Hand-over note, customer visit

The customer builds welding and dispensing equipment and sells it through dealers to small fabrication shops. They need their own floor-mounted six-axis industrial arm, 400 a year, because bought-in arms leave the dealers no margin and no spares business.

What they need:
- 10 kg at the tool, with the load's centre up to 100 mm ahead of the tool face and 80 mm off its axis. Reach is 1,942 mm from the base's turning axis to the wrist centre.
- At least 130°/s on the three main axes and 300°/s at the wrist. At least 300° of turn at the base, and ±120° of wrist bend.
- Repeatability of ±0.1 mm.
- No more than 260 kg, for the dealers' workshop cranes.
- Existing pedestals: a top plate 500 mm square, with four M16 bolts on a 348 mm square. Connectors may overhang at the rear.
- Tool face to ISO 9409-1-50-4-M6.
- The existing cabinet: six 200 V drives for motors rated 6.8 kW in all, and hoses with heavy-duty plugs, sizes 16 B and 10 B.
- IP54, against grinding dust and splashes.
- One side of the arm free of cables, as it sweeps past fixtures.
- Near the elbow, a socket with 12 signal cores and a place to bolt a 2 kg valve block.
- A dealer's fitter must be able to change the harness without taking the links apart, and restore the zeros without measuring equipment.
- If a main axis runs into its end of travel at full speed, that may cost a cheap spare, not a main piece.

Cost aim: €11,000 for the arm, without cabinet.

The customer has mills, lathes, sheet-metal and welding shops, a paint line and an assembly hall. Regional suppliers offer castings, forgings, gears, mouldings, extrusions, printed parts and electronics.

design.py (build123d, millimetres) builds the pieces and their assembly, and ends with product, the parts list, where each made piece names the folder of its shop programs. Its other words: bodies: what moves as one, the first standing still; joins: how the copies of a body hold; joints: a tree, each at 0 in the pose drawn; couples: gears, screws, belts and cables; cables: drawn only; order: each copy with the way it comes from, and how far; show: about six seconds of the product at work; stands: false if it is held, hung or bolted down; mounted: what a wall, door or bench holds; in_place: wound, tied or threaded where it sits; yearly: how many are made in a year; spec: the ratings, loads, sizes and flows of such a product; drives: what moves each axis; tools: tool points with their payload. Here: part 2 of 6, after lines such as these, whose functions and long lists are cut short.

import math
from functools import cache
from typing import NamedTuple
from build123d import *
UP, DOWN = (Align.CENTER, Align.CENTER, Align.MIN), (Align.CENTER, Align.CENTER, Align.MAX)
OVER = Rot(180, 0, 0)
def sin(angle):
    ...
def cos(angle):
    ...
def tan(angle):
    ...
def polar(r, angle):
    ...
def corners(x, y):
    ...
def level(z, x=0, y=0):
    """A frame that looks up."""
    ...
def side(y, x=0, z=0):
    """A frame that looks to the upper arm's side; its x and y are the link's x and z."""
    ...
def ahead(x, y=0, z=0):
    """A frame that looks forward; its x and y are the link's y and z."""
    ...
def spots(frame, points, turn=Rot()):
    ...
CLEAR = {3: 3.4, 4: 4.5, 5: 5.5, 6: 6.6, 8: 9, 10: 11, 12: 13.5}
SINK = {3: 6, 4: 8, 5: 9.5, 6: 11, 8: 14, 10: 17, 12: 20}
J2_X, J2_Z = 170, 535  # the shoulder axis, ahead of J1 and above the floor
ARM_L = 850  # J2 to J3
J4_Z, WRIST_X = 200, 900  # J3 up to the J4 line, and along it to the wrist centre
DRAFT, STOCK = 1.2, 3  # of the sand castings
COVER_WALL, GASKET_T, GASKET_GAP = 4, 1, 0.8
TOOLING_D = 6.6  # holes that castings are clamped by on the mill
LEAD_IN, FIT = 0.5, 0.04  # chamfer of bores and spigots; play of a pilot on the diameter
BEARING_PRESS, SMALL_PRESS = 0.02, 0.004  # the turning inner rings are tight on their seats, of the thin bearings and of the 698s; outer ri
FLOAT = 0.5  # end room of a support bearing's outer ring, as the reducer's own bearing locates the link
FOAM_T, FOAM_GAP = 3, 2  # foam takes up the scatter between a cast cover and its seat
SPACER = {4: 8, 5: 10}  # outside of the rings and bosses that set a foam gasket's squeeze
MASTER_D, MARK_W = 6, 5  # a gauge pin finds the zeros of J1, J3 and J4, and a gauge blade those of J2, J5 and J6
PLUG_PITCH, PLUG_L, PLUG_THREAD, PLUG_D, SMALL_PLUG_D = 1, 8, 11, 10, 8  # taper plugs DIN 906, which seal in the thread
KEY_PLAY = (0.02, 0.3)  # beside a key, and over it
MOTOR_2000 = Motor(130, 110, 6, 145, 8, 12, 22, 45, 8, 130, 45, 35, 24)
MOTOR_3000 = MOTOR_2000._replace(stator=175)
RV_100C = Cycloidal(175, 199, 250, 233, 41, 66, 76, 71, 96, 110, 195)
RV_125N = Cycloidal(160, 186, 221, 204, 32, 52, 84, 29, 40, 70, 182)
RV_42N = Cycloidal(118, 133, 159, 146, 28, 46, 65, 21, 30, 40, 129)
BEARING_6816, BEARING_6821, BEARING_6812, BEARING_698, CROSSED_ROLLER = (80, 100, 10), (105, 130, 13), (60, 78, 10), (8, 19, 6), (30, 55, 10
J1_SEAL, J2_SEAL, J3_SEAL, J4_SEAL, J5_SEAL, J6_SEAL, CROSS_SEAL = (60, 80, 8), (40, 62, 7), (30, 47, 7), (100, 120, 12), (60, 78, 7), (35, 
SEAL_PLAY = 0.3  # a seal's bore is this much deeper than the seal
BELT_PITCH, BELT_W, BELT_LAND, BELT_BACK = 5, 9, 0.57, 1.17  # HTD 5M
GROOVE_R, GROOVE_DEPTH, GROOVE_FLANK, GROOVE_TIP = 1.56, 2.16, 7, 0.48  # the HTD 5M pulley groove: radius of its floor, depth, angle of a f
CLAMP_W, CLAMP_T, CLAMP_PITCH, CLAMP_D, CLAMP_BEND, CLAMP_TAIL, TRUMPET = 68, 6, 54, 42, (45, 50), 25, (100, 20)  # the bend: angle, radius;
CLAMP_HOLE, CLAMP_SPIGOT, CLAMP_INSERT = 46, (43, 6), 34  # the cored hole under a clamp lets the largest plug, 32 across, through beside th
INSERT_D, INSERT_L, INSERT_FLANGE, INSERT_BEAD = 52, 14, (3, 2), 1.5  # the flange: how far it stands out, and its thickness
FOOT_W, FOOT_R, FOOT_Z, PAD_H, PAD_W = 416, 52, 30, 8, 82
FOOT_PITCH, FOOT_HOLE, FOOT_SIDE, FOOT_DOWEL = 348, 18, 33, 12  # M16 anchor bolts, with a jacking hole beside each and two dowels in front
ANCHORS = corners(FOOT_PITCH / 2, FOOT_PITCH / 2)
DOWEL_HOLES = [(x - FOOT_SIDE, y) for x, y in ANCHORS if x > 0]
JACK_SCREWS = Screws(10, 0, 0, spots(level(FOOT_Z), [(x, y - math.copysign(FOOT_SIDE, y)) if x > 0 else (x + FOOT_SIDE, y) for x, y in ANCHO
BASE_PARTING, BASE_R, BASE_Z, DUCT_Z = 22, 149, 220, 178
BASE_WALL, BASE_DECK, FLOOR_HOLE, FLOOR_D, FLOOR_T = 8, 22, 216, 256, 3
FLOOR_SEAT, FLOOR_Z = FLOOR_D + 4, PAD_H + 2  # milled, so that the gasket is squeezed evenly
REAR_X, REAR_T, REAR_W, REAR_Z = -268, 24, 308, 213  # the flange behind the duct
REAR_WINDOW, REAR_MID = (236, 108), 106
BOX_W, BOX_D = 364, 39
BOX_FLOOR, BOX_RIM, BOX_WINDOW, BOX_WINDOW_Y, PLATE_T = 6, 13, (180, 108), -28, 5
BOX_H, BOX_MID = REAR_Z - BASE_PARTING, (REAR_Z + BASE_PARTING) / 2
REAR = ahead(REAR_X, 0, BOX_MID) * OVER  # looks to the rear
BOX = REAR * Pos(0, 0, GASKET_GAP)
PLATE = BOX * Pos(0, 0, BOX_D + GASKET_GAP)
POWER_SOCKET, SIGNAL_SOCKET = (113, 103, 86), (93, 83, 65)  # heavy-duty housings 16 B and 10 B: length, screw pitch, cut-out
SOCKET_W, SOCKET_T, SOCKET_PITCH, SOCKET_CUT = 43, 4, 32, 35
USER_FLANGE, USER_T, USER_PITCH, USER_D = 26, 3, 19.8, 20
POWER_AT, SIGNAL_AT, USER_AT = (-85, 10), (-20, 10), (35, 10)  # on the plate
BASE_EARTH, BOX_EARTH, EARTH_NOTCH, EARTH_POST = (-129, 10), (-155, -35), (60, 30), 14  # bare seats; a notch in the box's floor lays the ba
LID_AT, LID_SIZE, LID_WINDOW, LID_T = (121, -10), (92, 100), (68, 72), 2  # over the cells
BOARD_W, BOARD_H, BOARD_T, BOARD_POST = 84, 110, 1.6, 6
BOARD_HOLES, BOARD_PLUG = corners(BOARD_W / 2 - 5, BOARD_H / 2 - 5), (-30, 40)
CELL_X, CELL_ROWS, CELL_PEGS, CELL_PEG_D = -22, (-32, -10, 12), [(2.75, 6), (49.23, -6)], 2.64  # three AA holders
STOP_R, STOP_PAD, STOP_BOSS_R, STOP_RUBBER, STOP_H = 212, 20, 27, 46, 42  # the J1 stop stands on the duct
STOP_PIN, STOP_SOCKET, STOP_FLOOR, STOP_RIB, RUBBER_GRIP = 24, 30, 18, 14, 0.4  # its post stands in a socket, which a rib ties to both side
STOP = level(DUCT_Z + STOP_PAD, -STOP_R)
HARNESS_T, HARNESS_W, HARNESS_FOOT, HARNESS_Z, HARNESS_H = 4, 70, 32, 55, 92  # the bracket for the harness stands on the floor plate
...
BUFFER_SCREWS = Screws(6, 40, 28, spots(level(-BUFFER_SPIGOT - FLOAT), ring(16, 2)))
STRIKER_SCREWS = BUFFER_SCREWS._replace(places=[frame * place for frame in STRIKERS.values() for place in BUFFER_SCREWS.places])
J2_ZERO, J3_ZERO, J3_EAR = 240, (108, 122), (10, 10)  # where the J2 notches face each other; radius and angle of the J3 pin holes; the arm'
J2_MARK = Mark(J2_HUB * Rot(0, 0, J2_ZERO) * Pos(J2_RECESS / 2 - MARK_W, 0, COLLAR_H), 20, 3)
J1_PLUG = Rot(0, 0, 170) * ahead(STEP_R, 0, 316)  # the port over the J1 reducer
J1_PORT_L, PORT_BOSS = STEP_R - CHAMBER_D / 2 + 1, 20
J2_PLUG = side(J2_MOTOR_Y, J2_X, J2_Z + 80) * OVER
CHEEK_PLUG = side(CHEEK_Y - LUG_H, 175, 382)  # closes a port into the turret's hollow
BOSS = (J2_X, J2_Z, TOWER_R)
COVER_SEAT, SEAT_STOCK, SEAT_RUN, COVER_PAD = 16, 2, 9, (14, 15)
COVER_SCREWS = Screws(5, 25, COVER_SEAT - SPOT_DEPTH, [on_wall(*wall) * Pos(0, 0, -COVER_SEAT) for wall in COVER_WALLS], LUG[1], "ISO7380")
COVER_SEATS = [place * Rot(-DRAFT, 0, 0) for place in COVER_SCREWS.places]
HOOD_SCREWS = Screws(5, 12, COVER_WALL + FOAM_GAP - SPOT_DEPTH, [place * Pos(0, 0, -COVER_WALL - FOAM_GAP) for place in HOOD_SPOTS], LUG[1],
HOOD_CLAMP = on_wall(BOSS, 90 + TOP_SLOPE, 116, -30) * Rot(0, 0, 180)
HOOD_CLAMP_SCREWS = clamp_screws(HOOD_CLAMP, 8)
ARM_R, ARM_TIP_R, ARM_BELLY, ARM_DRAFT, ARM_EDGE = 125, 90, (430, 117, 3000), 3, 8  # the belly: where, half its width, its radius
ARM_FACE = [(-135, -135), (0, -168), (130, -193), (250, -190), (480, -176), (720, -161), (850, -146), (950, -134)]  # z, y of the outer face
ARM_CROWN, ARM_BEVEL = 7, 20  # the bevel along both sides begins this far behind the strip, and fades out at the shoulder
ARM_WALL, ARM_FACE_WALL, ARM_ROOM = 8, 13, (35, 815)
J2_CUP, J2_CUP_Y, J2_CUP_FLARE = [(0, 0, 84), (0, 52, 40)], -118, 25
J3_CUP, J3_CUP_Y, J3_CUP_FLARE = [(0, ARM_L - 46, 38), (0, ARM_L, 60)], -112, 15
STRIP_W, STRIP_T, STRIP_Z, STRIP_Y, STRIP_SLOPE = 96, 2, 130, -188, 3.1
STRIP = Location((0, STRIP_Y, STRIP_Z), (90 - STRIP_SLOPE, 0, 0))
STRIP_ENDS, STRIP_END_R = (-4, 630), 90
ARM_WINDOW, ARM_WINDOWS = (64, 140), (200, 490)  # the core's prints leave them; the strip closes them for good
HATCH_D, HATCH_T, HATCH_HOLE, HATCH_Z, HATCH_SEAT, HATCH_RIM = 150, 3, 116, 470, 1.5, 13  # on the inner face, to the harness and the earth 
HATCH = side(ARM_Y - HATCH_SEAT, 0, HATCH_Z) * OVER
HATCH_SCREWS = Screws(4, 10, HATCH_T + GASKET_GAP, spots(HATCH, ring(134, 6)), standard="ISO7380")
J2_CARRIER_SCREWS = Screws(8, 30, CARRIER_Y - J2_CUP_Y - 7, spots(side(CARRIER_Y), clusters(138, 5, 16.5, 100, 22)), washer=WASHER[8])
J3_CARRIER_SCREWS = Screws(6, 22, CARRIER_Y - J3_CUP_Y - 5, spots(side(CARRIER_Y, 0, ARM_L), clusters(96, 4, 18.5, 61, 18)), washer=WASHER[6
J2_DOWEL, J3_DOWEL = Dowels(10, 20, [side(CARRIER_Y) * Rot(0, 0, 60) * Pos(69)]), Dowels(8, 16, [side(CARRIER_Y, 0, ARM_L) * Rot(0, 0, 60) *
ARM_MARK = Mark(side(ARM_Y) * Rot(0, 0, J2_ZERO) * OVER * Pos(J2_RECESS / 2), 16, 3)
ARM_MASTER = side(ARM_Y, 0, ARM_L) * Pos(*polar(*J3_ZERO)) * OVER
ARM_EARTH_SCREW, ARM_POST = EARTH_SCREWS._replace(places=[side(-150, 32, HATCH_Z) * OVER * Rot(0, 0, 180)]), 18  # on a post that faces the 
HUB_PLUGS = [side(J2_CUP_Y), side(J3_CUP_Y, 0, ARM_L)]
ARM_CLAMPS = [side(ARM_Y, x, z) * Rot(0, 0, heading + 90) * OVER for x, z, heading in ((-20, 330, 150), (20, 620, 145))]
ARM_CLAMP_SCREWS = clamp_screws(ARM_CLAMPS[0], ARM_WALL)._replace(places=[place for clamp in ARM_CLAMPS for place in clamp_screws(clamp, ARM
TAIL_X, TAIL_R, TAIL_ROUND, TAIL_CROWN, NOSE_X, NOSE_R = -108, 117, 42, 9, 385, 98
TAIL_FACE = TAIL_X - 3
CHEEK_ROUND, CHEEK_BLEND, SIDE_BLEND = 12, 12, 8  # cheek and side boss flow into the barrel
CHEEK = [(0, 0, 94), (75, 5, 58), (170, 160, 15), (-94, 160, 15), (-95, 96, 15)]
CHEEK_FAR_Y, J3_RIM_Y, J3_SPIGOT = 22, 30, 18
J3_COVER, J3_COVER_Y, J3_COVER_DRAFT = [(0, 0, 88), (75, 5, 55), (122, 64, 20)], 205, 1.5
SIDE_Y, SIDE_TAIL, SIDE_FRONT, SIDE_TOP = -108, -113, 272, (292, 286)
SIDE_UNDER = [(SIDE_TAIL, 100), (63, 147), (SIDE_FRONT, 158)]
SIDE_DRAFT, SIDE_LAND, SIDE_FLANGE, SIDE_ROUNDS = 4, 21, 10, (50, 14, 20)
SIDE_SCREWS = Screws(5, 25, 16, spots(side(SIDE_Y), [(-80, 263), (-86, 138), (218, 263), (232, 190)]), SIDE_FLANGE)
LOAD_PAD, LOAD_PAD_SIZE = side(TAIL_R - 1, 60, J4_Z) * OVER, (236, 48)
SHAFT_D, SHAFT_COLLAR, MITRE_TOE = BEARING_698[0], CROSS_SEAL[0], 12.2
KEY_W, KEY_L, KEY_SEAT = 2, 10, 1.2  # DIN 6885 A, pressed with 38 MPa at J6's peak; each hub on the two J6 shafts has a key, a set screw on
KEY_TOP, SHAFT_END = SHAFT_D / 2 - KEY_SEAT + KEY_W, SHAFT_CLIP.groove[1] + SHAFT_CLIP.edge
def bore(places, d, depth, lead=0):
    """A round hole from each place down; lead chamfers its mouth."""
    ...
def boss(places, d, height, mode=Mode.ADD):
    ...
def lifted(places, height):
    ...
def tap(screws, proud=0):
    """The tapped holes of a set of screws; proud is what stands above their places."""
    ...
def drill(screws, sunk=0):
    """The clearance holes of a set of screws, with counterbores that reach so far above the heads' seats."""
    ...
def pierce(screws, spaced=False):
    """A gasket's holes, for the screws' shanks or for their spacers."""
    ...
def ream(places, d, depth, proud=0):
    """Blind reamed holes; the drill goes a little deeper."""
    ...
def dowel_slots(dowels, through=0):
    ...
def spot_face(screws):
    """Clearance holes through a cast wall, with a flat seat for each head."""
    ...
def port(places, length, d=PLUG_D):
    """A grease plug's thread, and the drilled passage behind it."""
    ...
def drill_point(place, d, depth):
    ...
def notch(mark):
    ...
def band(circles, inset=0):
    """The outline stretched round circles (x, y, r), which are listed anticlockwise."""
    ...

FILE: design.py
def slab(width, height, r, x=0, y=0):
    return band([(x + u, y + v, r) for u, v in corners(width / 2 - r, height / 2 - r)])


def disc(r, x=0, y=0):
    return Face(Wire.make_circle(r, Plane((x, y, 0))))


def drawn(face, frame, length, draft=DRAFT, edge=0):
    """An outline carried along a frame's z and narrowed by the draft; edge rounds its far end."""
    face, way = face if face.normal_at().Z > 0 else -face, Vector(0, 0, abs(length))
    solid = Solid.extrude_taper(face, way, draft) if draft else Solid.extrude(face, way)
    if edge:
        solid = solid.fillet(edge, solid.faces().sort_by(Axis.Z)[-1].edges())
    return (solid if length > 0 else solid.mirror(Plane.XY)).moved(frame)


def across(face, y0, y1, draft=DRAFT, edge=0):
    """A side outline carried from y0 to y1."""
    return drawn(face, side(y0), y0 - y1, draft, edge)


def clamp_hole(clamp, wall):
    return drawn(disc(CLAMP_HOLE / 2), clamp * Pos(0, 0, 1), -wall - 3, 0)


def stop_lugs(stop, hub, ends, start, length, grow=0):
    """A joint's two lugs, from a height over the cheek; each has its face where the buffer comes to it."""
    face, lugs = stop.spread + stop.eye / 2 + 4, []
    rounds = [(stop.face[0], face, 4), (stop.face[1], face, 4), stop.heel]
    for angle, way in ends:
        outline = band([(x, way * y, size - start * tan(LUG_DRAFT)) for x, y, size in rounds[::way]], -grow)
        lugs.append(drawn(outline, hub * Rot(0, 0, angle) * Pos(0, 0, start), length, LUG_DRAFT))
    return lugs


def cover_seats(screws):
    """Bosses inside a cover, which the screws draw down on metal."""
    boss(screws.places, SPACER[screws.d], FOAM_GAP + 1)


def flat_gasket(outline, opening, screws):
    with BuildPart() as gasket:
        extrude(outline, GASKET_T, dir=(0, 0, 1))
        extrude(opening, GASKET_T, dir=(0, 0, 1), mode=Mode.SUBTRACT)
        pierce(screws)
    return gasket.part


def chamfered(profile):
    """A turned piece's half section as points; a corner (r, z, c) is broken by c."""
    points = []
    for before, corner, after in zip(profile[-1:] + profile[:-1], profile, profile[1:] + profile[:1]):
        here = Vector(*corner[:2])
        broken = [here + (Vector(*other[:2]) - here).normalized() * corner[2] for other in (before, after)] if len(corner) > 2 else [here]
        points += [(point.X, point.Y) for point in broken]
    return points


def half_section(profile):
    return Face(Wire.make_polygon([(r, 0, z) for r, z in chamfered(profile)]))


def groove(z, d, width, outside):
    """A groove round the z axis, from z up."""
    revolve(half_section([(d / 2, z), (outside / 2 + 1, z), (outside / 2 + 1, z + width), (d / 2, z + width)]), mode=Mode.SUBTRACT)


def bush_profile(bore_d, outside, length, edge=0.3):
    return [(bore_d / 2, 0, edge), (outside / 2, 0, edge), (outside / 2, length, edge), (bore_d / 2, length, edge)]


def spur_outline(teeth):
    """Involute teeth of 20 degrees, one of them on the x axis."""
    pitch_r = MODULE * teeth / 2
    base_r, tip_r, root_r = pitch_r * cos(20), pitch_r + MODULE, pitch_r - 1.25 * MODULE
    involute = lambda r: math.degrees(math.sqrt((r / base_r) ** 2 - 1) - math.acos(base_r / r)) if r > base_r else 0
    half = lambda r: 90 / teeth - math.degrees(BACKLASH / 2 / pitch_r) + involute(pitch_r) - involute(r)
    radii = [root_r + (tip_r - root_r) * k / 4 for k in range(5)]
    edges = []
    for middle in (360 * k / teeth for k in range(teeth)):
        rise, fall = ([polar(r, middle + way * half(r)) for r in radii] for way in (-1, 1))
        edges += [Edge.make_spline([Vector(p) for p in rise]), Edge.make_three_point_arc(rise[-1], polar(tip_r, middle), fall[-1]), Edge.make_spline([Vector(p) for p in fall[::-1]])]
        edges.append(Edge.make_three_point_arc(fall[0], polar(root_r, middle + 180 / teeth), polar(root_r, middle + 360 / teeth - half(root_r))))
    return Face(Wire(edges))


def pulley_radius(teeth):
    return teeth * BELT_PITCH / (2 * math.pi) - BELT_LAND


def groove_side(teeth):
    """One side of a belt groove on the x axis: where its tip round leaves the rim, and where its flank begins and ends."""
    r, run, out = pulley_radius(teeth), Vector(polar(1, GROOVE_FLANK)), Vector(polar(1, 90 + GROOVE_FLANK))
    foot = Vector(r - GROOVE_DEPTH + GROOVE_R, 0) + out * GROOVE_R
    aside = foot.dot(out) + GROOVE_TIP
    tip = out * aside + run * math.sqrt((r - GROOVE_TIP) ** 2 - aside**2)
    return [(point.X, point.Y) for point in (tip.normalized() * r, tip - out * GROOVE_TIP, foot)]


def belt_grooves(teeth, z, face):
    r, (rim, top, foot) = pulley_radius(teeth), groove_side(teeth)
    with BuildSketch() as gap:
        with BuildLine():
            Polyline((r + 1, 0), (r + 1, rim[1]), rim)
            RadiusArc(rim, top, GROOVE_TIP)
            Line(top, foot)
            RadiusArc(foot, (r - GROOVE_DEPTH, 0), -GROOVE_R)
            mirror(about=Plane.XZ)
        make_face()
    with BuildSketch(Plane.XY.offset(z)) as grooves:
        with PolarLocations(0, teeth, 90 - 180 / teeth):
            add(gap.sketch)
    extrude(grooves.sketch, amount=face, mode=Mode.SUBTRACT)


def key_top(motor):
    """How far the key of a motor, or else of a J6 shaft, stands from its axis."""
    return motor.shaft / 2 + 0.38 * motor.key if motor else KEY_TOP


def keyed_bore(motor, z, depth):
    """The bore and keyway for a motor's shaft, or else for a J6 shaft, from z up."""
    d, key = (motor.shaft, motor.key) if motor else (SHAFT_D, KEY_W)
    with Locations(level(z)):
        Cylinder(d / 2 + 0.01, depth, align=UP, mode=Mode.SUBTRACT)
        Box(key_top(motor) + KEY_PLAY[1], key + KEY_PLAY[0], depth, align=(Align.MIN, Align.CENTER, Align.MIN), mode=Mode.SUBTRACT)


# ------------------------------------------------------------------ base

def duct_outline(inset, rear):
    with BuildSketch() as outline:
        Circle(BASE_R - inset)
        Rectangle(-rear, 2 * (BASE_R - inset), align=(Align.MAX, Align.CENTER))
    return outline.face()


@cache
def base_skin():
    """The outside of the base as cast."""
    with BuildPart() as skin:
        add(drawn(slab(FOOT_W, FOOT_W, FOOT_R), level(BASE_PARTING), FOOT_Z - BASE_PARTING, edge=3))
        add(drawn(slab(FOOT_W, FOOT_W, FOOT_R), level(BASE_PARTING), -BASE_PARTING - STOCK))
        for size in ((FOOT_W - 2 * PAD_W, 2 * FOOT_W), (2 * FOOT_W, FOOT_W - 2 * PAD_W)):  # the foot stands on its four corners
            add(drawn(slab(*size, 5), level(-STOCK), PAD_H + STOCK, 5), mode=Mode.SUBTRACT)
        add(drawn(slab(-REAR_X - 5, 2 * BASE_R - 4, 1, (REAR_X + 5) / 2), level(BASE_PARTING), DUCT_Z - BASE_PARTING))
        add(drawn(disc(BASE_R), level(BASE_PARTING) * Rot(0, 0, 180), BASE_Z + STOCK - BASE_PARTING))
        lean = (REAR_Z - BASE_PARTING) * tan(DRAFT) + 2
        add(drawn(slab(REAR_T + lean, REAR_W, 8, REAR_X + (REAR_T - lean) / 2), level(BASE_PARTING), REAR_Z + STOCK - BASE_PARTING))
        add(drawn(disc(STOP_BOSS_R, -STOP_R), level(DUCT_Z), STOP_PAD + STOCK, 3))
        add(drawn(lug(polar(*MASTER_AT), polar(-30, MASTER_AT[1]), MASTER_BOSS / 2 + 1), level(DUCT_Z), BASE_Z + STOCK - DUCT_Z))
    return skin.part


@cache
def base_room():
    """The hollow of drum and duct, with its openings below, above and behind."""
    with BuildPart() as room:
        add(drawn(duct_outline(BASE_WALL + 1, REAR_X + REAR_T), level(FOOT_Z), DUCT_Z - BASE_WALL - FOOT_Z, edge=6))
        add(drawn(disc(BASE_R - BASE_WALL - 3), level(DUCT_Z - 30), BASE_Z - BASE_DECK - DUCT_Z + 30, edge=6))
        for outline in (disc(STOP_BOSS_R - 5, -STOP_R), slab(STOP_RIB, 2 * BASE_R, 1, -STOP_R)):
            add(drawn(outline, level(DUCT_Z), STOP_PAD - STOP_SOCKET - STOP_FLOOR, 3), mode=Mode.SUBTRACT)
        add(drawn(disc(FLOOR_HOLE / 2), level(FOOT_Z + 1), PAD_H - FOOT_Z - 1))
        add(drawn(disc(TUBE_D / 2 + 3), level(BASE_Z - BASE_DECK - 1), BASE_DECK + STOCK + 1))
        add(drawn(slab(*REAR_WINDOW, 12), ahead(REAR_X + REAR_T + 8, 0, REAR_MID), -REAR_T - 24, 0))
    return room.part


def make_base():
    with BuildPart() as base:
        add(base_skin())
        add(base_room(), mode=Mode.SUBTRACT)
        for plane in (Plane((0, 0, 0)), Plane((0, 0, BASE_Z), z_dir=(0, 0, -1)), Plane((REAR_X, 0, 0), z_dir=(1, 0, 0))):
            split(bisect_by=plane, keep=Keep.TOP)
        with Locations((REAR_X, 0, REAR_Z)):
            Box(2 * REAR_T + 4, REAR_W, 2 * STOCK, align=UP, mode=Mode.SUBTRACT)
        bore(lifted([STOP], 2 * STOCK), 2 * STOP_BOSS_R + 2, 2 * STOCK)
        bore([STOP], STOP_PIN, STOP_SOCKET, LEAD_IN)
        bore([level(BASE_Z)], RV_100C.carrier + FIT, PILOT_DEPTH, LEAD_IN)
        bore([level(J1_Z)], SUMP_D, SUMP_DEPTH)
        bore([level(SUMP_Z)], J1_SEAL[1], J1_SEAL[2] + SEAL_PLAY, LEAD_IN)
        bore([SUMP_OUTLET], SUMP_HOLE, SUMP_Z - DRAIN_Z)
        bore(lifted([DRAIN_MOUTH], 0.5), DRAIN_RECESS[0], DRAIN_RECESS[1] + 0.5)
        drill_point(DRAIN_MOUTH, *DRAIN_RECESS)
        port([J1_DRAIN], J1_DRAIN_L)
        drill_point(J1_DRAIN, PLUG_D - PLUG_PITCH, J1_DRAIN_L)
        dowel_slots(J1_DOWEL)
        ream([J1_MASTER], MASTER_D, J1_MASTER_DEPTH)
        bore([level(PAD_H) * OVER], FLOOR_SEAT, FLOOR_Z - PAD_H)
        drill(J1_CARRIER_SCREWS, sunk=4)
        bore(spots(level(FOOT_Z), ANCHORS), FOOT_HOLE, FOOT_Z)
        bore(spots(level(FOOT_Z), DOWEL_HOLES), FOOT_DOWEL, FOOT_Z)
        for screws in (JACK_SCREWS, DECK_SCREWS, GUARD_SCREWS, FLOOR_SCREWS, BOX_SCREWS, BASE_EARTH_SCREW, ZERO_PLATE_SCREWS, STOP_SCREW, EYE_BOLTS):
            tap(screws)
    return base.part


def make_zero_plate():  # its notch shows the eye where J1's zero is
    with BuildPart() as plate:
        with BuildSketch():
            RectangleRounded(*ZERO_PLATE_SIZE, 2)
            with Locations((0, -ZERO_PLATE_SIZE[1] / 2)):
                RegularPolygon(ZERO_NOTCH, 4, mode=Mode.SUBTRACT)
        extrude(amount=ZERO_PLATE_T)
        drill(ZERO_PLATE_SCREWS.within(ZERO_PLATE))
    return plate.part


def make_floor_plate():  # closes the base from below
    with BuildPart() as plate:
        Cylinder(FLOOR_D / 2, FLOOR_T, align=UP)
        drill(FLOOR_SCREWS.within(FLOOR))
        drill(HARNESS_SCREWS.within(FLOOR))
    return plate.part


def make_floor_gasket():  # its tongue runs under the harness bracket, and seals the bracket's screws
    tongue = slab(HARNESS_FOOT + 8, HARNESS_W + 28, 6, HARNESS_FOOT / 2, 10).moved(FLOOR.inverse() * HARNESS * OVER)
    with BuildPart() as gasket:
        add(flat_gasket(disc(FLOOR_D / 2), disc(FLOOR_HOLE / 2 - 5) - tongue, FLOOR_SCREWS.within(FLOOR)))
        pierce(HARNESS_SCREWS.within(FLOOR))
    return gasket.part


def make_harness_bracket():
    with BuildPart() as bracket:
        with BuildSketch(Plane.XZ) as section:
            t = HARNESS_T
            Polygon((0, 0), (HARNESS_FOOT, 0), (HARNESS_FOOT, t), (t, t), (t, HARNESS_H), (0, HARNESS_H), align=None)
            fillet(section.vertices().sort_by_distance((0, 0))[0], 2 * t)
            fillet(section.vertices().sort_by_distance((t, t))[0], t)
        extrude(amount=HARNESS_W / 2, both=True)
        fillet(bracket.edges().filter_by(Axis.X).group_by(Axis.Z)[-1] + bracket.edges().filter_by(Axis.Z).group_by(Axis.X)[-1], 5)
        bore([HARNESS.inverse() * DUCT_INSERT], INSERT_D, t)
        tap(HARNESS_SCREWS.within(HARNESS))
    return bracket.part


def earth_notch():
    return slab(*EARTH_NOTCH, 8, BASE_EARTH[0] + EARTH_NOTCH[0] / 2 - 13, BASE_EARTH[1])


def box_skin():
    return drawn(slab(BOX_W, BOX_H, 6), level(BOX_D + STOCK), -BOX_D - 2 * STOCK)


@cache
def box_casting():
    with BuildPart() as box:
        add(box_skin())
        add(drawn(slab(BOX_W - 2 * BOX_RIM, BOX_H - 2 * BOX_RIM, 12), level(BOX_D + STOCK), BOX_FLOOR - BOX_D - STOCK, 2, 3), mode=Mode.SUBTRACT)
        for outline in (slab(*BOX_WINDOW, 12, BOX_WINDOW_Y, BOX_MID - REAR_MID), earth_notch()):
            add(drawn(outline, level(BOX_FLOOR), -BOX_FLOOR - STOCK, 2), mode=Mode.SUBTRACT)
        add(drawn(disc(EARTH_POST / 2, *BOX_EARTH), level(BOX_FLOOR), BOARD_POST + 1.5, 3))
        for post in BOARD_SCREWS.within(BOX).places:
            add(drawn(disc(5), post * Pos(0, 0, -BOARD_POST), BOARD_POST + 1.5, 3))
    return box.part


def make_connector_box():
    with BuildPart() as box:
        add(box_casting())
        Box(2 * BOX_W, BOX_W, BOX_D, align=UP, mode=Mode.INTERSECT)
        bore(lifted(BOARD_SCREWS.within(BOX).places + BOX_EARTH_SCREW.within(BOX).places, 2), EARTH_POST, 2)
        drill(BOX_SCREWS.within(BOX))
        for screws in (PLATE_SCREWS, BOARD_SCREWS, BOX_EARTH_SCREW):
            tap(screws.within(BOX))
    return box.part


def make_box_gasket():
    return flat_gasket(slab(BOX_W - 4, BOX_H - 4, 5), slab(BOX_W - 2 * BOX_RIM, BOX_H - 2 * BOX_RIM, 12), PLATE_SCREWS.within(BOX * Pos(0, 0, BOX_D)))


def make_duct_gasket():  # between the base and the connector box
    return flat_gasket(slab(REAR_W, BOX_H - 1, 1), slab(*REAR_WINDOW, 12, 0, BOX_MID - REAR_MID) + earth_notch(), BOX_SCREWS.within(REAR))


def make_battery_lid():
    with BuildPart() as lid:
        extrude(slab(*LID_SIZE, 6), LID_T)
        drill(LID_SCREWS.within(LID))
    return lid.part


def make_lid_gasket():
    return flat_gasket(slab(*LID_SIZE, 6), slab(*LID_WINDOW, 6), LID_SCREWS.within(LID))


def connector_plate_blank():
    with BuildPart() as plate:
        extrude(slab(BOX_W - 4, BOX_H - 4, 5), PLATE_T)
        for at, size in ((POWER_AT, POWER_SOCKET), (SIGNAL_AT, SIGNAL_SOCKET)):
            extrude(slab(SOCKET_CUT, size[2], 3, *at), PLATE_T, mode=Mode.SUBTRACT)
        extrude(slab(*LID_WINDOW, 6, *LID_AT), PLATE_T, mode=Mode.SUBTRACT)
        bore([level(PLATE_T, *USER_AT)], USER_D + 0.5, PLATE_T)
        drill(PLATE_SCREWS.within(PLATE))
    return plate.part


def make_connector_plate():
    with BuildPart() as plate:
        add(connector_plate_blank())
        for screws in (SOCKET_SCREWS, BASE_USER_SCREWS, LID_SCREWS):
            tap(screws.within(PLATE))
    return plate.part


def make_battery_board():  # keeps the encoders' turn counts
    with BuildPart() as board:
        Box(BOARD_W, BOARD_H, BOARD_T, align=UP)
        bore(spots(level(BOARD_T), BOARD_HOLES), 3.2, BOARD_T)
        bore([level(BOARD_T, CELL_X + x, row + y) for row in CELL_ROWS for x, y in CELL_PEGS], CELL_PEG_D, BOARD_T)
    return board.part


@cache
def guard_casting():
    with BuildPart() as guard:
        add(drawn(disc(GUARD_R + STOCK * tan(DRAFT)), level(-STOCK), GUARD_H + 2 * STOCK))
        add(drawn(disc(GUARD_R - GUARD_WALL - 1), level(GUARD_H + STOCK), GUARD_FOOT - GUARD_H - STOCK, 1.5, 3), mode=Mode.SUBTRACT)
        add(drawn(disc(GUARD_BORE / 2), level(GUARD_FOOT), -GUARD_FOOT - STOCK, 2), mode=Mode.SUBTRACT)
    return guard.part


def make_guard_ring():  # carries the drum on up round the J1 reducer
    with BuildPart() as guard:
        add(guard_casting())
        Cylinder(2 * GUARD_R, GUARD_H, align=UP, mode=Mode.INTERSECT)
        drill(GUARD_SCREWS.within(level(BASE_Z)))
    return guard.part


STOP_POST_PROFILE = [(CLEAR[8] / 2, -STOP_SOCKET), ((STOP_PIN - FIT) / 2, -STOP_SOCKET, 1), ((STOP_PIN - FIT) / 2, STOP_H, 1), (SINK[8] / 2, STOP_H),
                     (SINK[8] / 2, STOP_SCREW.grip - STOP_SOCKET), (CLEAR[8] / 2, STOP_SCREW.grip - STOP_SOCKET)]


def make_stop_post():
    with BuildPart() as post:
        revolve(half_section(STOP_POST_PROFILE))
    return post.part


def make_stop_rubber():  # 90 Shore A, stretched over the post
    with BuildPart() as rubber:
        revolve(half_section(bush_profile(STOP_PIN - RUBBER_GRIP, STOP_RUBBER, STOP_H, 1)))
    return rubber.part


def buffer_outline(stop, neck=BUFFER_NECK):
    """Three rounds in a row, with necks between them."""
    with BuildSketch() as outline:
        with Locations((0, -stop.spread), (0, 0), (0, stop.spread)):
            Circle(stop.eye / 2 + neck)
        offset(amount=-neck)
    return outline.face()


def buffer_eyes(stop):
    return [level(BUFFER_T, 0, way * stop.spread) for way in (-1, 1)]


def buffer_seat(stop):
    return slab(stop.eye + 4, 2 * stop.spread + stop.eye + 4, stop.eye / 2)


def buffer(stop):
    with BuildPart() as block:
        extrude(buffer_outline(stop), BUFFER_T, dir=(0, 0, 1))
        boss([OVER], stop.spigot - FIT, BUFFER_SPIGOT)
        bore(buffer_eyes(stop), stop.hole, BUFFER_T)
        drill(BUFFER_SCREWS, sunk=BUFFER_T)
    return block.part


def make_j2_buffer():
    return buffer(J2_STOP)


def make_j3_buffer():
    return buffer(J3_STOP)

# ------------------------------------------------------------------ turret

def tower_outline(floor, r, inset=0):
    """The turret's side view above a floor, whose two corners have the radius r."""
    x, z, crown = CROWN
    front = J2_X + (TOWER_R - r - (J2_Z - floor - r) * cos(FRONT_SLOPE)) / sin(FRONT_SLOPE)
    rear = x - (crown - r + (z - floor - r) * sin(REAR_SLOPE)) / cos(REAR_SLOPE)
    return band([(rear, floor + r, r), (front, floor + r, r), BOSS, CROWN], inset)


@cache
def tower(inset=0, far=TOWER_Y):
    """The block that turret and hood are cut from, parted at y = 0."""
    with BuildPart() as block:
        add(across(tower_outline(TOWER_Z, 20, inset), 0, CHEEK_Y + inset, edge=max(8 - inset, 4)))
        add(across(tower_outline(TOWER_Z, 20, inset), 0, far))
    return block.part


def hood_share(gap=0):
    with BuildSketch() as share:
        Polygon(*HOOD_LINE, align=None)
        if gap:
            offset(amount=-gap, kind=Kind.INTERSECTION)
    return across(share.face(), CHEEK_Y - 10, COVER_Y, 0)


@cache
def turret_skin():
    """The outside of the turret as cast, with the hood's share still on it."""
    with BuildPart() as ledge:  # the step sweeps up into the cheek
        with BuildSketch(Plane.YZ):
            with Locations((CHEEK_Y + 2, STEP_Z)):
                Rectangle(LEDGE_R + 2, LEDGE_R + 2, align=(Align.MAX, Align.MIN))
            with Locations((CHEEK_Y - LEDGE_R + 0.3, STEP_Z + LEDGE_R + 3)):
                Circle(LEDGE_R, mode=Mode.SUBTRACT)
        extrude(amount=STEP_R, both=True)
        add(across(tower_outline(TOWER_Z, 20, 9), 0, -STEP_R, 0), mode=Mode.INTERSECT)
        Cylinder(STEP_R - 2, J2_Z, align=UP, mode=Mode.INTERSECT)
    with BuildPart() as skin:
        with BuildSketch(Plane.XZ) as half:
            Polygon((0, DISC_Z - STOCK), (DISC_R, DISC_Z - STOCK), (DISC_R, DISC_Z + DISC_T), (STEP_R, DISC_Z + DISC_T + 4), (STEP_R, STEP_Z), (0, STEP_Z + 9), align=None)
            fillet(half.vertices().filter_by(lambda v: v.X > 0 and v.Y > DISC_Z), 3)
        revolve(axis=Axis.Z)
        add(tower())
        add(ledge.part)
        add(drawn(disc(J2_STOP.collar), J2_HUB, COLLAR_H, LUG_DRAFT))
        add(stop_lugs(J2_STOP, J2_HUB, J2_ENDS, 0, LUG_H))
        # the disc's edge is bevelled where the arm comes near it on a crushed buffer
        add(drawn(arm_outline(), side(ARM_Y + 2, J2_X, J2_Z) * Rot(0, 0, -J2_RANGE[1] - OVERRUN - J2_CRUSH), 60, -DRAFT), mode=Mode.SUBTRACT)
        for way in (1, -1):  # the lug for the dog
            add(across(slab(DOG_L + 8, DISC_T + STOCK + 6, 3, STOP_R - 3, DISC_Z + (DISC_T - STOCK + 6) / 2), 0, way * (DOG_W / 2 + 2)))
        split(bisect_by=Plane((0, 0, DISC_Z - STOCK)), keep=Keep.TOP)
    return skin.part


@cache
def turret_room():
    """What the cores leave hollow in the turret."""
    floor = DISC_Z + J1_CASE_SCREWS.through
    with BuildPart() as room:
        add(tower(TURRET_WALL, TOWER_Y - TURRET_WALL))
        add(drawn(disc(STEP_R - TURRET_WALL), level(floor), STEP_Z - TURRET_WALL - floor, edge=4))
        split(bisect_by=Plane((0, 0, floor)), keep=Keep.TOP)
        split(bisect_by=SEAM.offset(-TURRET_WALL), keep=Keep.BOTTOM)
        add(shoulder_cover_skin(SEAM_LAND))
        with BuildPart():  # all that the covers take
            add(tower(-2, TOWER_Y + 10))
            split(bisect_by=SEAM, keep=Keep.TOP)
        with BuildPart():
            add(tower(-2, TOWER_Y + 10))
            add(hood_share(), mode=Mode.INTERSECT)
        with BuildPart(mode=Mode.SUBTRACT):  # the gear housing, its grease port and the J1 motor's pad
            add(drawn(disc(HOUSING_R + 2), level(floor - 1), HOUSING_Z - floor + 1, edge=6))
            boss([J1_PLUG * OVER], PORT_BOSS, J1_PORT_L)
            boss([level(floor - 1, *PINION_AT)], POCKET_D + 2 * TURRET_WALL + 2, HOUSING_Z - floor)
            extrude(slab(MOTOR_PAD[0], MOTOR_PAD[0], 8, *PINION_AT).moved(level(DECK_Z - MOTOR_PAD[1])), MOTOR_PAD[1] + STOCK, dir=(0, 0, 1))
        with BuildPart(mode=Mode.SUBTRACT):  # the J2 housing, its ribs and the stops' bosses
            add(across(disc(J2_RING_R + 1, J2_X, J2_Z), CHEEK_Y, J2_RING_Y, edge=5))
            add(across(disc(J2_BARREL_R + 1, J2_X, J2_Z), J2_RING_Y, J2_MOTOR_Y + STOCK, edge=3))
            for angle in RIB_ANGLES:
                with Locations(side(J2_RING_Y - 6, J2_X, J2_Z) * Rot(0, 0, angle)):
                    Box(J2_Z - TOWER_Z + 20, TURRET_WALL, J2_RING_Y - 6 - CHEEK_Y, align=(Align.MIN, Align.CENTER, Align.MIN))
            add(stop_lugs(J2_STOP, J2_HUB, J2_ENDS, 0, -LUG_BACKING, 2))
        with BuildPart(mode=Mode.SUBTRACT):  # the shoulder cover's lugs grow from the wall behind the land
            with Locations(*(seat * Pos(0, LUG[2] / 2 - SEAT_RUN, -LUG[1]) for seat in COVER_SEATS)):
                Box(LUG[0], LUG[2], LUG[1] + COVER_SEAT - COVER_WALL, align=UP)
                split(bisect_by=SEAM, keep=Keep.BOTTOM)
                Box(LUG[0], LUG[2], LUG[1] + SEAT_STOCK, align=UP)
        with BuildPart(mode=Mode.SUBTRACT):  # lugs under the hood's screws
            for k, place in enumerate(HOOD_SCREWS.places):
                with Locations(place * Pos(14 if k < 2 else -14, 0, 1)):
                    Box(LUG[2], LUG[0], LUG[1] + 1, align=DOWN)
            add(tower(COVER_WALL + FOAM_GAP, COVER_Y), mode=Mode.INTERSECT)
    return room.part


@cache
def turret_cavities():
    """The cored hollows for the two reducers and the J1 pinion, and the pocket under the disc."""
    low = DISC_Z - STOCK
    with BuildPart() as cavities:
        with BuildSketch(Plane.XZ):
            Polygon((0, low), (RV_100C.body / 2 - STOCK, low), (RV_100C.body / 2 - STOCK, J1_Z + RV_100C.length + 1 - STOCK), (CHAMBER_D / 2, J1_Z + RV_100C.length + 1 - STOCK), (CHAMBER_D / 2, CHAMBER_Z),
                    (BEARING_6816[1] / 2 - 6, CHAMBER_Z), (BEARING_6816[1] / 2 - 6, CEILING_Z - STOCK), (TUBE_D / 2 - STOCK, CEILING_Z - STOCK), (TUBE_D / 2 - STOCK, HOUSING_Z + 1), (0, HOUSING_Z + 1), align=None)
            Polygon((SEAT_R, low), (DISC_R - DISC_RIM, low), (DISC_R - DISC_RIM - 2, DISC_Z + DISC_POCKET), (SEAT_R + 5, DISC_Z + DISC_POCKET), align=None)
        revolve(axis=Axis.Z)
        with Locations((STOP_R, 0, low)):
            Box(DOG_L + 14, DOG_W + 4, DISC_T, align=UP, mode=Mode.SUBTRACT)
            Box(STOP_R - SEAT_R + 4, FEED_RIB, DISC_T, align=(Align.MAX, Align.CENTER, Align.MIN), mode=Mode.SUBTRACT)
        boss([DISC_MASTER * Pos(0, 0, STOCK) * OVER], MASTER_BOSS, DISC_T, Mode.SUBTRACT)
        with Locations(level(DISC_Z + 1, *polar(*MASTER_AT)) * Rot(0, 0, MASTER_AT[1])):  # a rib feeds the gauge pin's boss from the seat
            Box(MASTER_AT[0] - SEAT_R + 4, MASTER_BOSS - 2, DISC_T, align=(Align.MAX, Align.CENTER, Align.MIN), mode=Mode.SUBTRACT)
        for d, y in ((J2_RECESS - 2 * STOCK, J2_SEAT_Y - STOCK), (RV_125N.body - 2 * STOCK, J2_END_Y - STOCK), (J2_SEAL[0], J2_MOTOR_Y + STOCK + 1)):
            add(across(disc(d / 2, J2_X, J2_Z), CHEEK_Y - LUG_H, y, 0))
        for d, z in ((MOTOR_2000.pilot, DECK_Z - MOTOR_2000.pilot_h - 1), (POCKET_D, POCKET_Z)):
            boss([level(z + STOCK, *PINION_AT)], d - 2 * STOCK, DECK_Z - z)
    return cavities.part


def motor_seat(frame, motor, seal, wall):
    """The pilot, the lip seal's bore and the passage for an input gear, in the wall that a motor is screwed to."""
    bore([frame * OVER], motor.pilot + FIT, motor.pilot_h + 1, LEAD_IN)
    bore([frame * Pos(0, 0, motor.pilot_h + 1) * OVER], seal[1], seal[2] + SEAL_PLAY, LEAD_IN)
    bore([frame * OVER], seal[0] + 6, wall + 1)


def make_turret():
    with BuildPart() as turret:
        add(turret_skin())
        add(turret_room(), mode=Mode.SUBTRACT)
        add(turret_cavities(), mode=Mode.SUBTRACT)
        split(bisect_by=Plane((0, 0, DISC_Z)), keep=Keep.TOP)
        # J1, from below
        bore([level(DISC_Z) * OVER], RV_100C.body + FIT, J1_Z + RV_100C.length + 1 - DISC_Z, LEAD_IN)
        bore([level(CHAMBER_Z) * OVER], BEARING_6816[1], BEARING_6816[2] + FLOAT, LEAD_IN)
        bore([level(CHAMBER_Z) * OVER], BEARING_6816[1] - 8, CEILING_Z - CHAMBER_Z)
        bore([level(CEILING_Z) * OVER], TUBE_D, HOUSING_Z - CEILING_Z + 1, LEAD_IN)
        bore([DOG], DOG_SPIGOT[0], DOG_SPIGOT[1] + FLOAT, LEAD_IN)
        bore([DISC_MASTER], MASTER_D, DISC_MASTER_L)
        # the J1 motor's seat, from above
        add(drawn(slab(MOTOR_PAD[0] + 2, MOTOR_PAD[0] + 2, 10), level(DECK_Z, *PINION_AT), STOCK + 1, 0), mode=Mode.SUBTRACT)
        bore([J1_MOTOR * OVER], MOTOR_2000.pilot + FIT, MOTOR_2000.pilot_h + 1, LEAD_IN)
        bore([J1_MOTOR * OVER], POCKET_D, DECK_Z - POCKET_Z)
        # J2, from both sides
        bore(lifted([J2_HUB], LUG_H), J2_RECESS, J2_SEAT_Y - CHEEK_Y + LUG_H)
        notch(J2_MARK)
        bore([side(J2_SEAT_Y, J2_X, J2_Z)], RV_125N.body + FIT, J2_END_Y - J2_SEAT_Y, LEAD_IN)
        boss_face = J2_MOTOR * OVER * Pos(0, 0, STOCK + 1)
        bore([boss_face], 2 * J2_BARREL_R + 4, STOCK + 1)
        motor_seat(J2_MOTOR, MOTOR_3000, J2_SEAL, J2_MOTOR_Y - J2_END_Y)
        for screws in (J1_CASE_SCREWS, DOG_SCREWS, J1_MOTOR_SCREWS, J2_CASE_SCREWS, J2_MOTOR_SCREWS):
            tap(screws)
        with Locations(*COVER_SEATS):
            Box(LUG[0] + 2, 2 * SEAT_RUN, SEAT_STOCK + 1, align=UP, mode=Mode.SUBTRACT)
        tap(COVER_SCREWS, proud=0.5)
        tap(HOOD_SCREWS, proud=0.5)
        for plug, length in ((J1_PLUG, J1_PORT_L), (J2_PLUG, J2_MOTOR_Y - J2_END_Y), (CHEEK_PLUG, LUG_H + LUG_BACKING)):
            port([plug], length)
        bore(lifted(DRAINS, 1), PLUG_D, DRAIN_L + 1)
        bore(DISC_HOLES, TOOLING_D, DISC_T)
    return turret.part


@cache
def shoulder_cover_skin(inset=0):
    with BuildPart() as skin:
        add(across(tower_outline(COVER_Z, 26, inset), 0, COVER_Y - inset, edge=14 - inset))
    return skin.part


def seam_ring(inset, start, end):
    """A ring inside the cover's outline, from an inset to the land's edge, between two heights over the seam."""
    with BuildPart() as solid:
        add(shoulder_cover_skin(inset))
        add(shoulder_cover_skin(SEAM_LAND), mode=Mode.SUBTRACT)
        split(bisect_by=SEAM.offset(start), keep=Keep.TOP)
        split(bisect_by=SEAM.offset(end), keep=Keep.BOTTOM)
    return solid.part


@cache
def shoulder_cover_casting():
    with BuildPart() as cover:
        add(shoulder_cover_skin())
        add(shoulder_cover_skin(COVER_WALL), mode=Mode.SUBTRACT)
        split(bisect_by=SEAM.offset(FOAM_GAP), keep=Keep.TOP)
        add(seam_ring(COVER_WALL, SEAM_ROOM, SEAM_ROOM + COVER_WALL))
        with BuildPart():  # the pads grow out of the flange
            with Locations(*(seat * Pos(0, COVER_PAD[1] / 2, COVER_SEAT - COVER_WALL / 2) for seat in COVER_SEATS)):
                Box(*COVER_PAD, SEAM_LAND - COVER_WALL / 2 - 1, align=DOWN)
            split(bisect_by=SEAM.offset(SEAM_ROOM + COVER_WALL / 2), keep=Keep.TOP)
        with Locations(*lifted(COVER_SEATS, -SEAT_STOCK)):
            Box(*COVER_PAD, COVER_SEAT + SEAT_STOCK - COVER_WALL / 2, align=UP)
    return cover.part


def make_shoulder_cover():
    with BuildPart() as cover:
        add(shoulder_cover_casting())
        with Locations(*lifted(COVER_SEATS, FIT)):
            Box(LUG[0], LUG[0], SEAT_STOCK + 1, align=DOWN, mode=Mode.SUBTRACT)
        spot_face(COVER_SCREWS)
    return cover.part


@cache
def hood_room():
    with BuildPart() as room:
        add(tower(COVER_WALL))
        split(bisect_by=SEAM.offset(-TURRET_WALL), keep=Keep.BOTTOM)
        add(shoulder_cover_skin(SEAM_LAND))
        with Locations(HOOD_CLAMP):  # a pad inside for the cable clamp's screws
            Box(CLAMP_W, CLAMP_W, HOOD_CLAMP_SCREWS.through, align=DOWN, mode=Mode.SUBTRACT)
    return room.part


@cache
def hood_casting():
    with BuildPart() as hood:
        add(tower())
        add(hood_room(), mode=Mode.SUBTRACT)
        add(hood_share(FOAM_GAP), mode=Mode.INTERSECT)
        split(bisect_by=SEAM, keep=Keep.BOTTOM)
        add(clamp_hole(HOOD_CLAMP, HOOD_CLAMP_SCREWS.through), mode=Mode.SUBTRACT)
        cover_seats(HOOD_SCREWS)
    return hood.part


def make_hood():  # over the J1 motor
    with BuildPart() as hood:
        add(hood_casting())
        spot_face(HOOD_SCREWS)
        tap(HOOD_CLAMP_SCREWS)
    return hood.part


def make_shoulder_seal():  # a closed ring on the cover's flange
    return seam_ring(COVER_WALL, SEAM_ROOM - SEAM_SEAL_T, SEAM_ROOM)


def make_hood_seal():  # along the hood's rim and over the ends of its land, up to the shoulder seal
    with BuildPart() as seal:
        add(tower())
        add(hood_room(), mode=Mode.SUBTRACT)
        add(hood_share(FOAM_GAP - FOAM_T), mode=Mode.INTERSECT)
        add(hood_share(FOAM_GAP), mode=Mode.SUBTRACT)
        split(bisect_by=SEAM.offset(SEAM_ROOM - SEAM_SEAL_T), keep=Keep.BOTTOM)
    return seal.part


DOG_TIP, DOG_BLANK = DOG_H + DOG_PIN_L, 84
DOG_PROFILE = [(0, -DOG_SPIGOT[1]), ((DOG_SPIGOT[0] - FIT) / 2, -DOG_SPIGOT[1], LEAD_IN), ((DOG_SPIGOT[0] - FIT) / 2, 0), (DOG_BLANK / 2, 0), (DOG_BLANK / 2, DOG_H),
               (STOP_PIN / 2, DOG_H, DOG_ROOT), (STOP_PIN / 2, DOG_TIP, 0.5), (0, DOG_TIP)]


def make_stop_dog():
    with BuildPart() as dog:
        revolve(half_section(DOG_PROFILE))
        extrude(slab(DOG_L, DOG_W, 5), DOG_TIP, both=True, mode=Mode.INTERSECT)
        drill(DOG_SCREWS.within(DOG), sunk=DOG_H - DOG_SCREWS.grip)
        tap(POINTER_SCREWS.within(DOG))
    return dog.part


def make_zero_pointer():  # faces the zero plate's notch when the gauge pin will go in
    with BuildPart() as pointer:
        with BuildSketch(Plane.XZ) as section:
            t, x = POINTER_T, -POINTER_REACH
            Polygon((POINTER_TAIL, 0), (POINTER_TAIL, t), (x + t, t), (x + t, POINTER_DROP), (x, POINTER_DROP), (x, 0), align=None)
            fillet(section.vertices().sort_by_distance((x, 0))[0], 2 * t)
            fillet(section.vertices().sort_by_distance((x + t, t))[0], t)
        extrude(amount=POINTER_W / 2, both=True)
        drill(POINTER_SCREWS.within(POINTER))
    return pointer.part


LIP_Z = TUBE_Z + TUBE_LIP[1]
TUBE_PROFILE = [(TUBE_LIP[0] / 2, TUBE_Z, 0.5), (TUBE_D / 2, TUBE_Z, 1.5), (TUBE_D / 2, CEILING_Z - 5), (TUBE_COLLAR / 2, CEILING_Z - 5, 0.5), (TUBE_COLLAR / 2, CEILING_Z),
                ((TUBE_D + TUBE_PRESS) / 2, CEILING_Z), ((TUBE_D + TUBE_PRESS) / 2, TUBE_TOP, 1), (TUBE_BORE / 2, TUBE_TOP, 1), (TUBE_BORE / 2, LIP_Z), (TUBE_LIP[0] / 2, LIP_Z)]


def make_cable_tube():  # pressed into the turret, it leads the harness through J1
    with BuildPart() as tube:
        revolve(half_section(TUBE_PROFILE))
    return tube.part


LINER_ENDS = (TUBE_Z - LINER_PROUD, TUBE_TOP - INSERT_L - FLOAT)
LINER_PROFILE = [(LINER_BORE / 2, LINER_ENDS[0], 2), (TUBE_LIP[0] / 2 - 0.15, LINER_ENDS[0], 0.3), (TUBE_LIP[0] / 2 - 0.15, LIP_Z), (TUBE_BORE / 2 - 0.15, LIP_Z),
                 (TUBE_BORE / 2 - 0.15, LINER_ENDS[1], 0.5), (LINER_BORE / 2, LINER_ENDS[1], 1)]


def make_tube_liner():  # keeps the harness off the steel; the insert over it traps it
    with BuildPart() as liner:
        revolve(half_section(LINER_PROFILE))
    return liner.part


GEAR_HUB_Z, GEAR_HUB_D = CHAMBER_Z - GEAR_Z, BEARING_6816[0] + BEARING_PRESS
GEAR_PROFILE = [(GEAR_BORE / 2, -3, 0.5), ((GEAR_SPIGOT - FIT) / 2, -3, 0.5), ((GEAR_SPIGOT - FIT) / 2, 0), (MODULE * (GEAR_TEETH + 2) / 2, 0), (MODULE * (GEAR_TEETH + 2) / 2, GEAR_W), (43, GEAR_W, 1), (43, GEAR_HUB_Z),
                (GEAR_HUB_D / 2, GEAR_HUB_Z), (GEAR_HUB_D / 2, GEAR_HUB_Z + BEARING_6816[2], 0.5), (GEAR_BORE / 2, GEAR_HUB_Z + BEARING_6816[2], 0.5)]


def make_centre_gear():
    with BuildPart() as gear:
        revolve(half_section(GEAR_PROFILE))
        extrude(spur_outline(GEAR_TEETH).moved(level(-10)), 50, dir=(0, 0, 1), mode=Mode.INTERSECT)
        drill(GEAR_SCREWS.within(GEAR), sunk=6)
    return gear.part


PINION_L = DECK_Z - MOTOR_2000.pilot_h - 1 - PINION_Z
PINION_SINK = DECK_Z - MOTOR_2000.shaft_l - 1 - PINION_Z
PINION_PROFILE = [(WASHER_D / 2 + 1, 0, 0.5), (MODULE * (PINION_TEETH + 2) / 2, 0), (MODULE * (PINION_TEETH + 2) / 2, PINION_W), (PINION_HUB / 2, PINION_W, 1), (PINION_HUB / 2, PINION_L, 1),
                  (MOTOR_2000.shaft / 2 + 0.01, PINION_L, 0.5), (MOTOR_2000.shaft / 2 + 0.01, PINION_SINK), (WASHER_D / 2 + 1, PINION_SINK)]


def make_pinion():
    with BuildPart() as pinion:
        revolve(half_section(PINION_PROFILE))
        extrude(spur_outline(PINION_TEETH), PINION_L, dir=(0, 0, 1), mode=Mode.INTERSECT)
        keyed_bore(MOTOR_2000, PINION_SINK, PINION_L)
    return pinion.part


# ------------------------------------------------------------------ upper arm

def arm_outline(inset=0):
    z, half, r = ARM_BELLY
    return band([(0, 0, ARM_R), (half - r, z, r), (0, ARM_L, ARM_TIP_R), (r - half, z, r)], inset)


def arm_face(sink=0):
    """All that lies behind the upper arm's crowned outer face."""
    half, line = ARM_R + 10, Edge.make_spline([Vector(0, y + sink, z) for z, y in ARM_FACE])
    sections = []
    for middle in (line @ (k / 24) for k in range(25)):
        a, b = (middle + Vector(x, ARM_CROWN, 0) for x in (-half, half))
        sections.append(Wire([Edge.make_three_point_arc(a, middle, b), *Wire.make_polygon([b, (half, 0, b.Z), (-half, 0, a.Z), a], close=False).edges()]))
    return Solid.make_loft(sections)


def arm_bevel(wall=0):
    """All that lies outside the bevel round the upper arm's outer face."""
    start = STRIP * Pos(0, -STRIP_Z, -ARM_BEVEL - wall / cos(45))
    with BuildPart() as waste:
        add(drawn(arm_outline(-10), start, 60, 0))
        add(drawn(arm_outline(), start, 60, 45), mode=Mode.SUBTRACT)
    return waste.part


def cup(circles, floor, flare, depth=110):
    return across(band(circles, -depth * tan(flare)), floor - depth, floor, flare, 6)


@cache
def arm_skin():
    with BuildPart() as skin:
        add(across(arm_outline(), ARM_Y, ARM_Y - 120, ARM_DRAFT))
        add(arm_face(), mode=Mode.INTERSECT)
        fillet(skin.faces().filter_by(lambda f: f.normal_at().Y < -0.9).sort_by(SortBy.AREA)[-1].edges(), ARM_EDGE)
        add(arm_bevel(), mode=Mode.SUBTRACT)
        add(cup(J2_CUP, J2_CUP_Y, J2_CUP_FLARE), mode=Mode.SUBTRACT)
        add(cup(J3_CUP, J3_CUP_Y, J3_CUP_FLARE), mode=Mode.SUBTRACT)
        add(drawn(slab(STRIP_W + 3, ARM_L - 90, 10, 0, ARM_L / 2 - STRIP_Z), STRIP * Pos(0, 0, 20), -20, 4), mode=Mode.SUBTRACT)
        add(drawn(lug(polar(*J3_ZERO), polar(-25, J3_ZERO[1]), J3_EAR[0]), side(ARM_Y, 0, ARM_L), J3_EAR[1], ARM_DRAFT))
    return skin.part


@cache
def arm_room():
    """The hollow that the harness runs in, with the hatch's opening and two windows under the strip."""
    with BuildPart() as room:
        add(across(arm_outline(ARM_WALL + 0.5), ARM_Y - ARM_WALL, ARM_Y - 120, ARM_DRAFT))
        add(arm_face(ARM_FACE_WALL), mode=Mode.INTERSECT)
        add(arm_bevel(ARM_WALL), mode=Mode.SUBTRACT)
        add(across(slab(2 * ARM_R + 20, ARM_ROOM[1] - ARM_ROOM[0], 60, 0, sum(ARM_ROOM) / 2), ARM_Y, ARM_Y - 120, 0), mode=Mode.INTERSECT)
        for circles, floor, flare in ((J2_CUP, J2_CUP_Y, J2_CUP_FLARE), (J3_CUP, J3_CUP_Y, J3_CUP_FLARE)):  # the walls of the hubs' cups
            add(cup([(x, z, r + ARM_WALL + 1 + (floor - ARM_Y) * tan(flare)) for x, z, r in circles], ARM_Y, flare, 140), mode=Mode.SUBTRACT)
            add(across(band(circles, -ARM_WALL - 3), ARM_Y, floor - 20, 0), mode=Mode.SUBTRACT)
        for stop, frame in STRIKERS.items():  # a boss behind each buffer
            add(drawn(disc(stop.spigot / 2 + BUFFER_BOSS[0]), frame, -BUFFER_BOSS[1], 0, 4), mode=Mode.SUBTRACT)
        add(drawn(slab(*BUFFER_WEB, 4), STRIKERS[J2_STOP], -120, 0), mode=Mode.SUBTRACT)
        add(drawn(disc(HATCH_D / 2 + 1), HATCH, -HATCH_RIM, 0), mode=Mode.SUBTRACT)
        add(drawn(disc(HATCH_HOLE / 2), HATCH * Pos(0, 0, HATCH_SEAT), -HATCH_SEAT - HATCH_RIM - 1, 0))
        boss(lifted(ARM_EARTH_SCREW.places, -ARM_POST), EARTH_POST, ARM_POST + 2, Mode.SUBTRACT)
        for along in ARM_WINDOWS:
            add(drawn(slab(*ARM_WINDOW, 20, 0, along), STRIP * Pos(0, 0, -16), 16, 0))
        for clamp in ARM_CLAMPS:
            add(clamp_hole(clamp, ARM_WALL))
    return room.part


def make_upper_arm():
    with BuildPart() as arm:
        add(arm_skin())
        add(arm_room(), mode=Mode.SUBTRACT)
        for z, unit in ((0, RV_125N), (ARM_L, RV_42N)):
            bore([side(ARM_Y, 0, z) * OVER], unit.carrier + FIT, PILOT_DEPTH, LEAD_IN)
        drill(J2_CARRIER_SCREWS, sunk=12)
        drill(J3_CARRIER_SCREWS, sunk=10)
        for dowel in (J2_DOWEL, J3_DOWEL):
            dowel_slots(dowel)
        port(HUB_PLUGS, ARM_Y - J2_CUP_Y)
        notch(ARM_MARK)
        bore([ARM_MASTER], MASTER_D, J3_EAR[1])
        bore(lifted(ARM_EARTH_SCREW.places, 2), EARTH_POST + 4, 2)
        bore(lifted([HATCH], HATCH_SEAT), HATCH_D + 2, HATCH_SEAT)
        for stop, frame in STRIKERS.items():
            add(drawn(buffer_seat(stop), frame, BUFFER_SEAT, 0), mode=Mode.SUBTRACT)
            bore([frame], stop.spigot, BUFFER_SPIGOT + FLOAT, LEAD_IN)
        for screws in (STRIKER_SCREWS, ARM_CLAMP_SCREWS, HATCH_SCREWS, ARM_EARTH_SCREW):
            tap(screws)
    return arm.part


def make_arm_hatch():
    with BuildPart() as hatch:
        Cylinder(HATCH_D / 2, HATCH_T, align=UP)
        drill(HATCH_SCREWS.within(HATCH))
    return hatch.part


def make_hatch_gasket():
    return flat_gasket(disc(HATCH_D / 2), disc(HATCH_HOLE / 2 + 1), HATCH_SCREWS.within(HATCH))


def make_arm_strip():  # a trim, which no service disturbs
    with BuildPart() as strip:
        with BuildSketch():
            with Locations((0, sum(STRIP_ENDS) / 2)):
                Rectangle(STRIP_W - 1, STRIP_ENDS[1] - STRIP_ENDS[0] + 24)
            with Locations((0, STRIP_ENDS[0] - STRIP_END_R), (0, STRIP_ENDS[1] + STRIP_END_R)):
                Circle(STRIP_END_R, mode=Mode.SUBTRACT)
        extrude(amount=STRIP_T)
    return strip.part


# ------------------------------------------------------------------ elbow

def barrel(inset, end, crown=0):
    """The tapered barrel round the J4 line, from its tail to the end."""
    radius = lambda x: TAIL_R + (NOSE_R - TAIL_R) * (x - TAIL_X) / (NOSE_X - TAIL_X) - inset
    tail = TAIL_X if crown else TAIL_FACE + inset
    with BuildPart() as solid:
        with BuildSketch(Plane.XY.offset(J4_Z)) as half:
            Polygon((tail - crown, 0), (end, 0), (end, radius(end)), (tail, radius(TAIL_X)), align=None)
            fillet(half.vertices().sort_by(Axis.Y)[-1], TAIL_ROUND - inset)
        revolve(axis=Axis((0, 0, J4_Z), (1, 0, 0)))
    return solid.part


@cache
def side_outline(inset=0):
    with BuildSketch() as outline:
        with BuildLine():
            ThreePointArc(*SIDE_UNDER)
            Polyline(SIDE_UNDER[-1], (SIDE_FRONT, SIDE_TOP[1]), (SIDE_TAIL, SIDE_TOP[0]), SIDE_UNDER[0])
        make_face()
        if inset:
            offset(amount=-inset, kind=Kind.INTERSECTION)
        chin, heel = (outline.vertices().sort_by_distance(corner)[0] for corner in (SIDE_UNDER[-1], SIDE_UNDER[0]))
        fillet(outline.vertices().sort_by(Axis.Y)[-2:], max(SIDE_ROUNDS[1] - inset, 6))
        fillet(outline.vertices().sort_by_distance(chin)[0], SIDE_ROUNDS[0] - inset)
        fillet(outline.vertices().sort_by_distance(heel)[0], max(SIDE_ROUNDS[2] - inset, 6))
    return outline.face()


def lug(at, towards, r):
    """The outline of a screw's boss that is tied to the nearest wall."""
    return band([(*at, r), (at[0] + towards[0], at[1] + towards[1], r)])


def side_lugs(r):
    ways = [(-25, 25), (-25, -25), (0, 30), (25, -25)]
    return [lug((place.position.X, place.position.Z), way, r) for place, way in zip(SIDE_SCREWS.places, ways)]

@cache
def elbow_skin():
    """The outside of the elbow housing as cast, parted at y = 0."""
    with BuildPart() as skin:
        add(barrel(0, NOSE_X + STOCK, TAIL_CROWN))
        add(across(band(CHEEK), 0, CHEEK_Y, edge=CHEEK_ROUND) + across(band(CHEEK), 0, CHEEK_FAR_Y, edge=4))
        fillet(skin.edges(Select.NEW).sort_by(Axis.X)[-1], CHEEK_BLEND)
        add(across(side_outline(), 0, SIDE_Y - STOCK))
        fillet(skin.edges(Select.NEW).sort_by(Axis.X)[-1], SIDE_BLEND)
        add(drawn(disc(J3_STOP.collar + CHEEK_ROUND * tan(LUG_DRAFT)), J3_HUB * Pos(0, 0, -CHEEK_ROUND), CHEEK_ROUND + COLLAR_H, LUG_DRAFT))
        add(stop_lugs(J3_STOP, J3_HUB, J3_ENDS, -CHEEK_ROUND, CHEEK_ROUND + LUG_H))
        add(across(band(J3_COVER), 0, J3_RIM_Y, J3_COVER_DRAFT))
        add(across(band(J3_COVER, COVER_WALL + FOAM_GAP), 0, J3_RIM_Y + J3_SPIGOT, J3_COVER_DRAFT))
        add(drawn(slab(*LOAD_PAD_SIZE, 20), LOAD_PAD * Pos(0, 0, -14), 14 + STOCK, 5))
    return skin.part
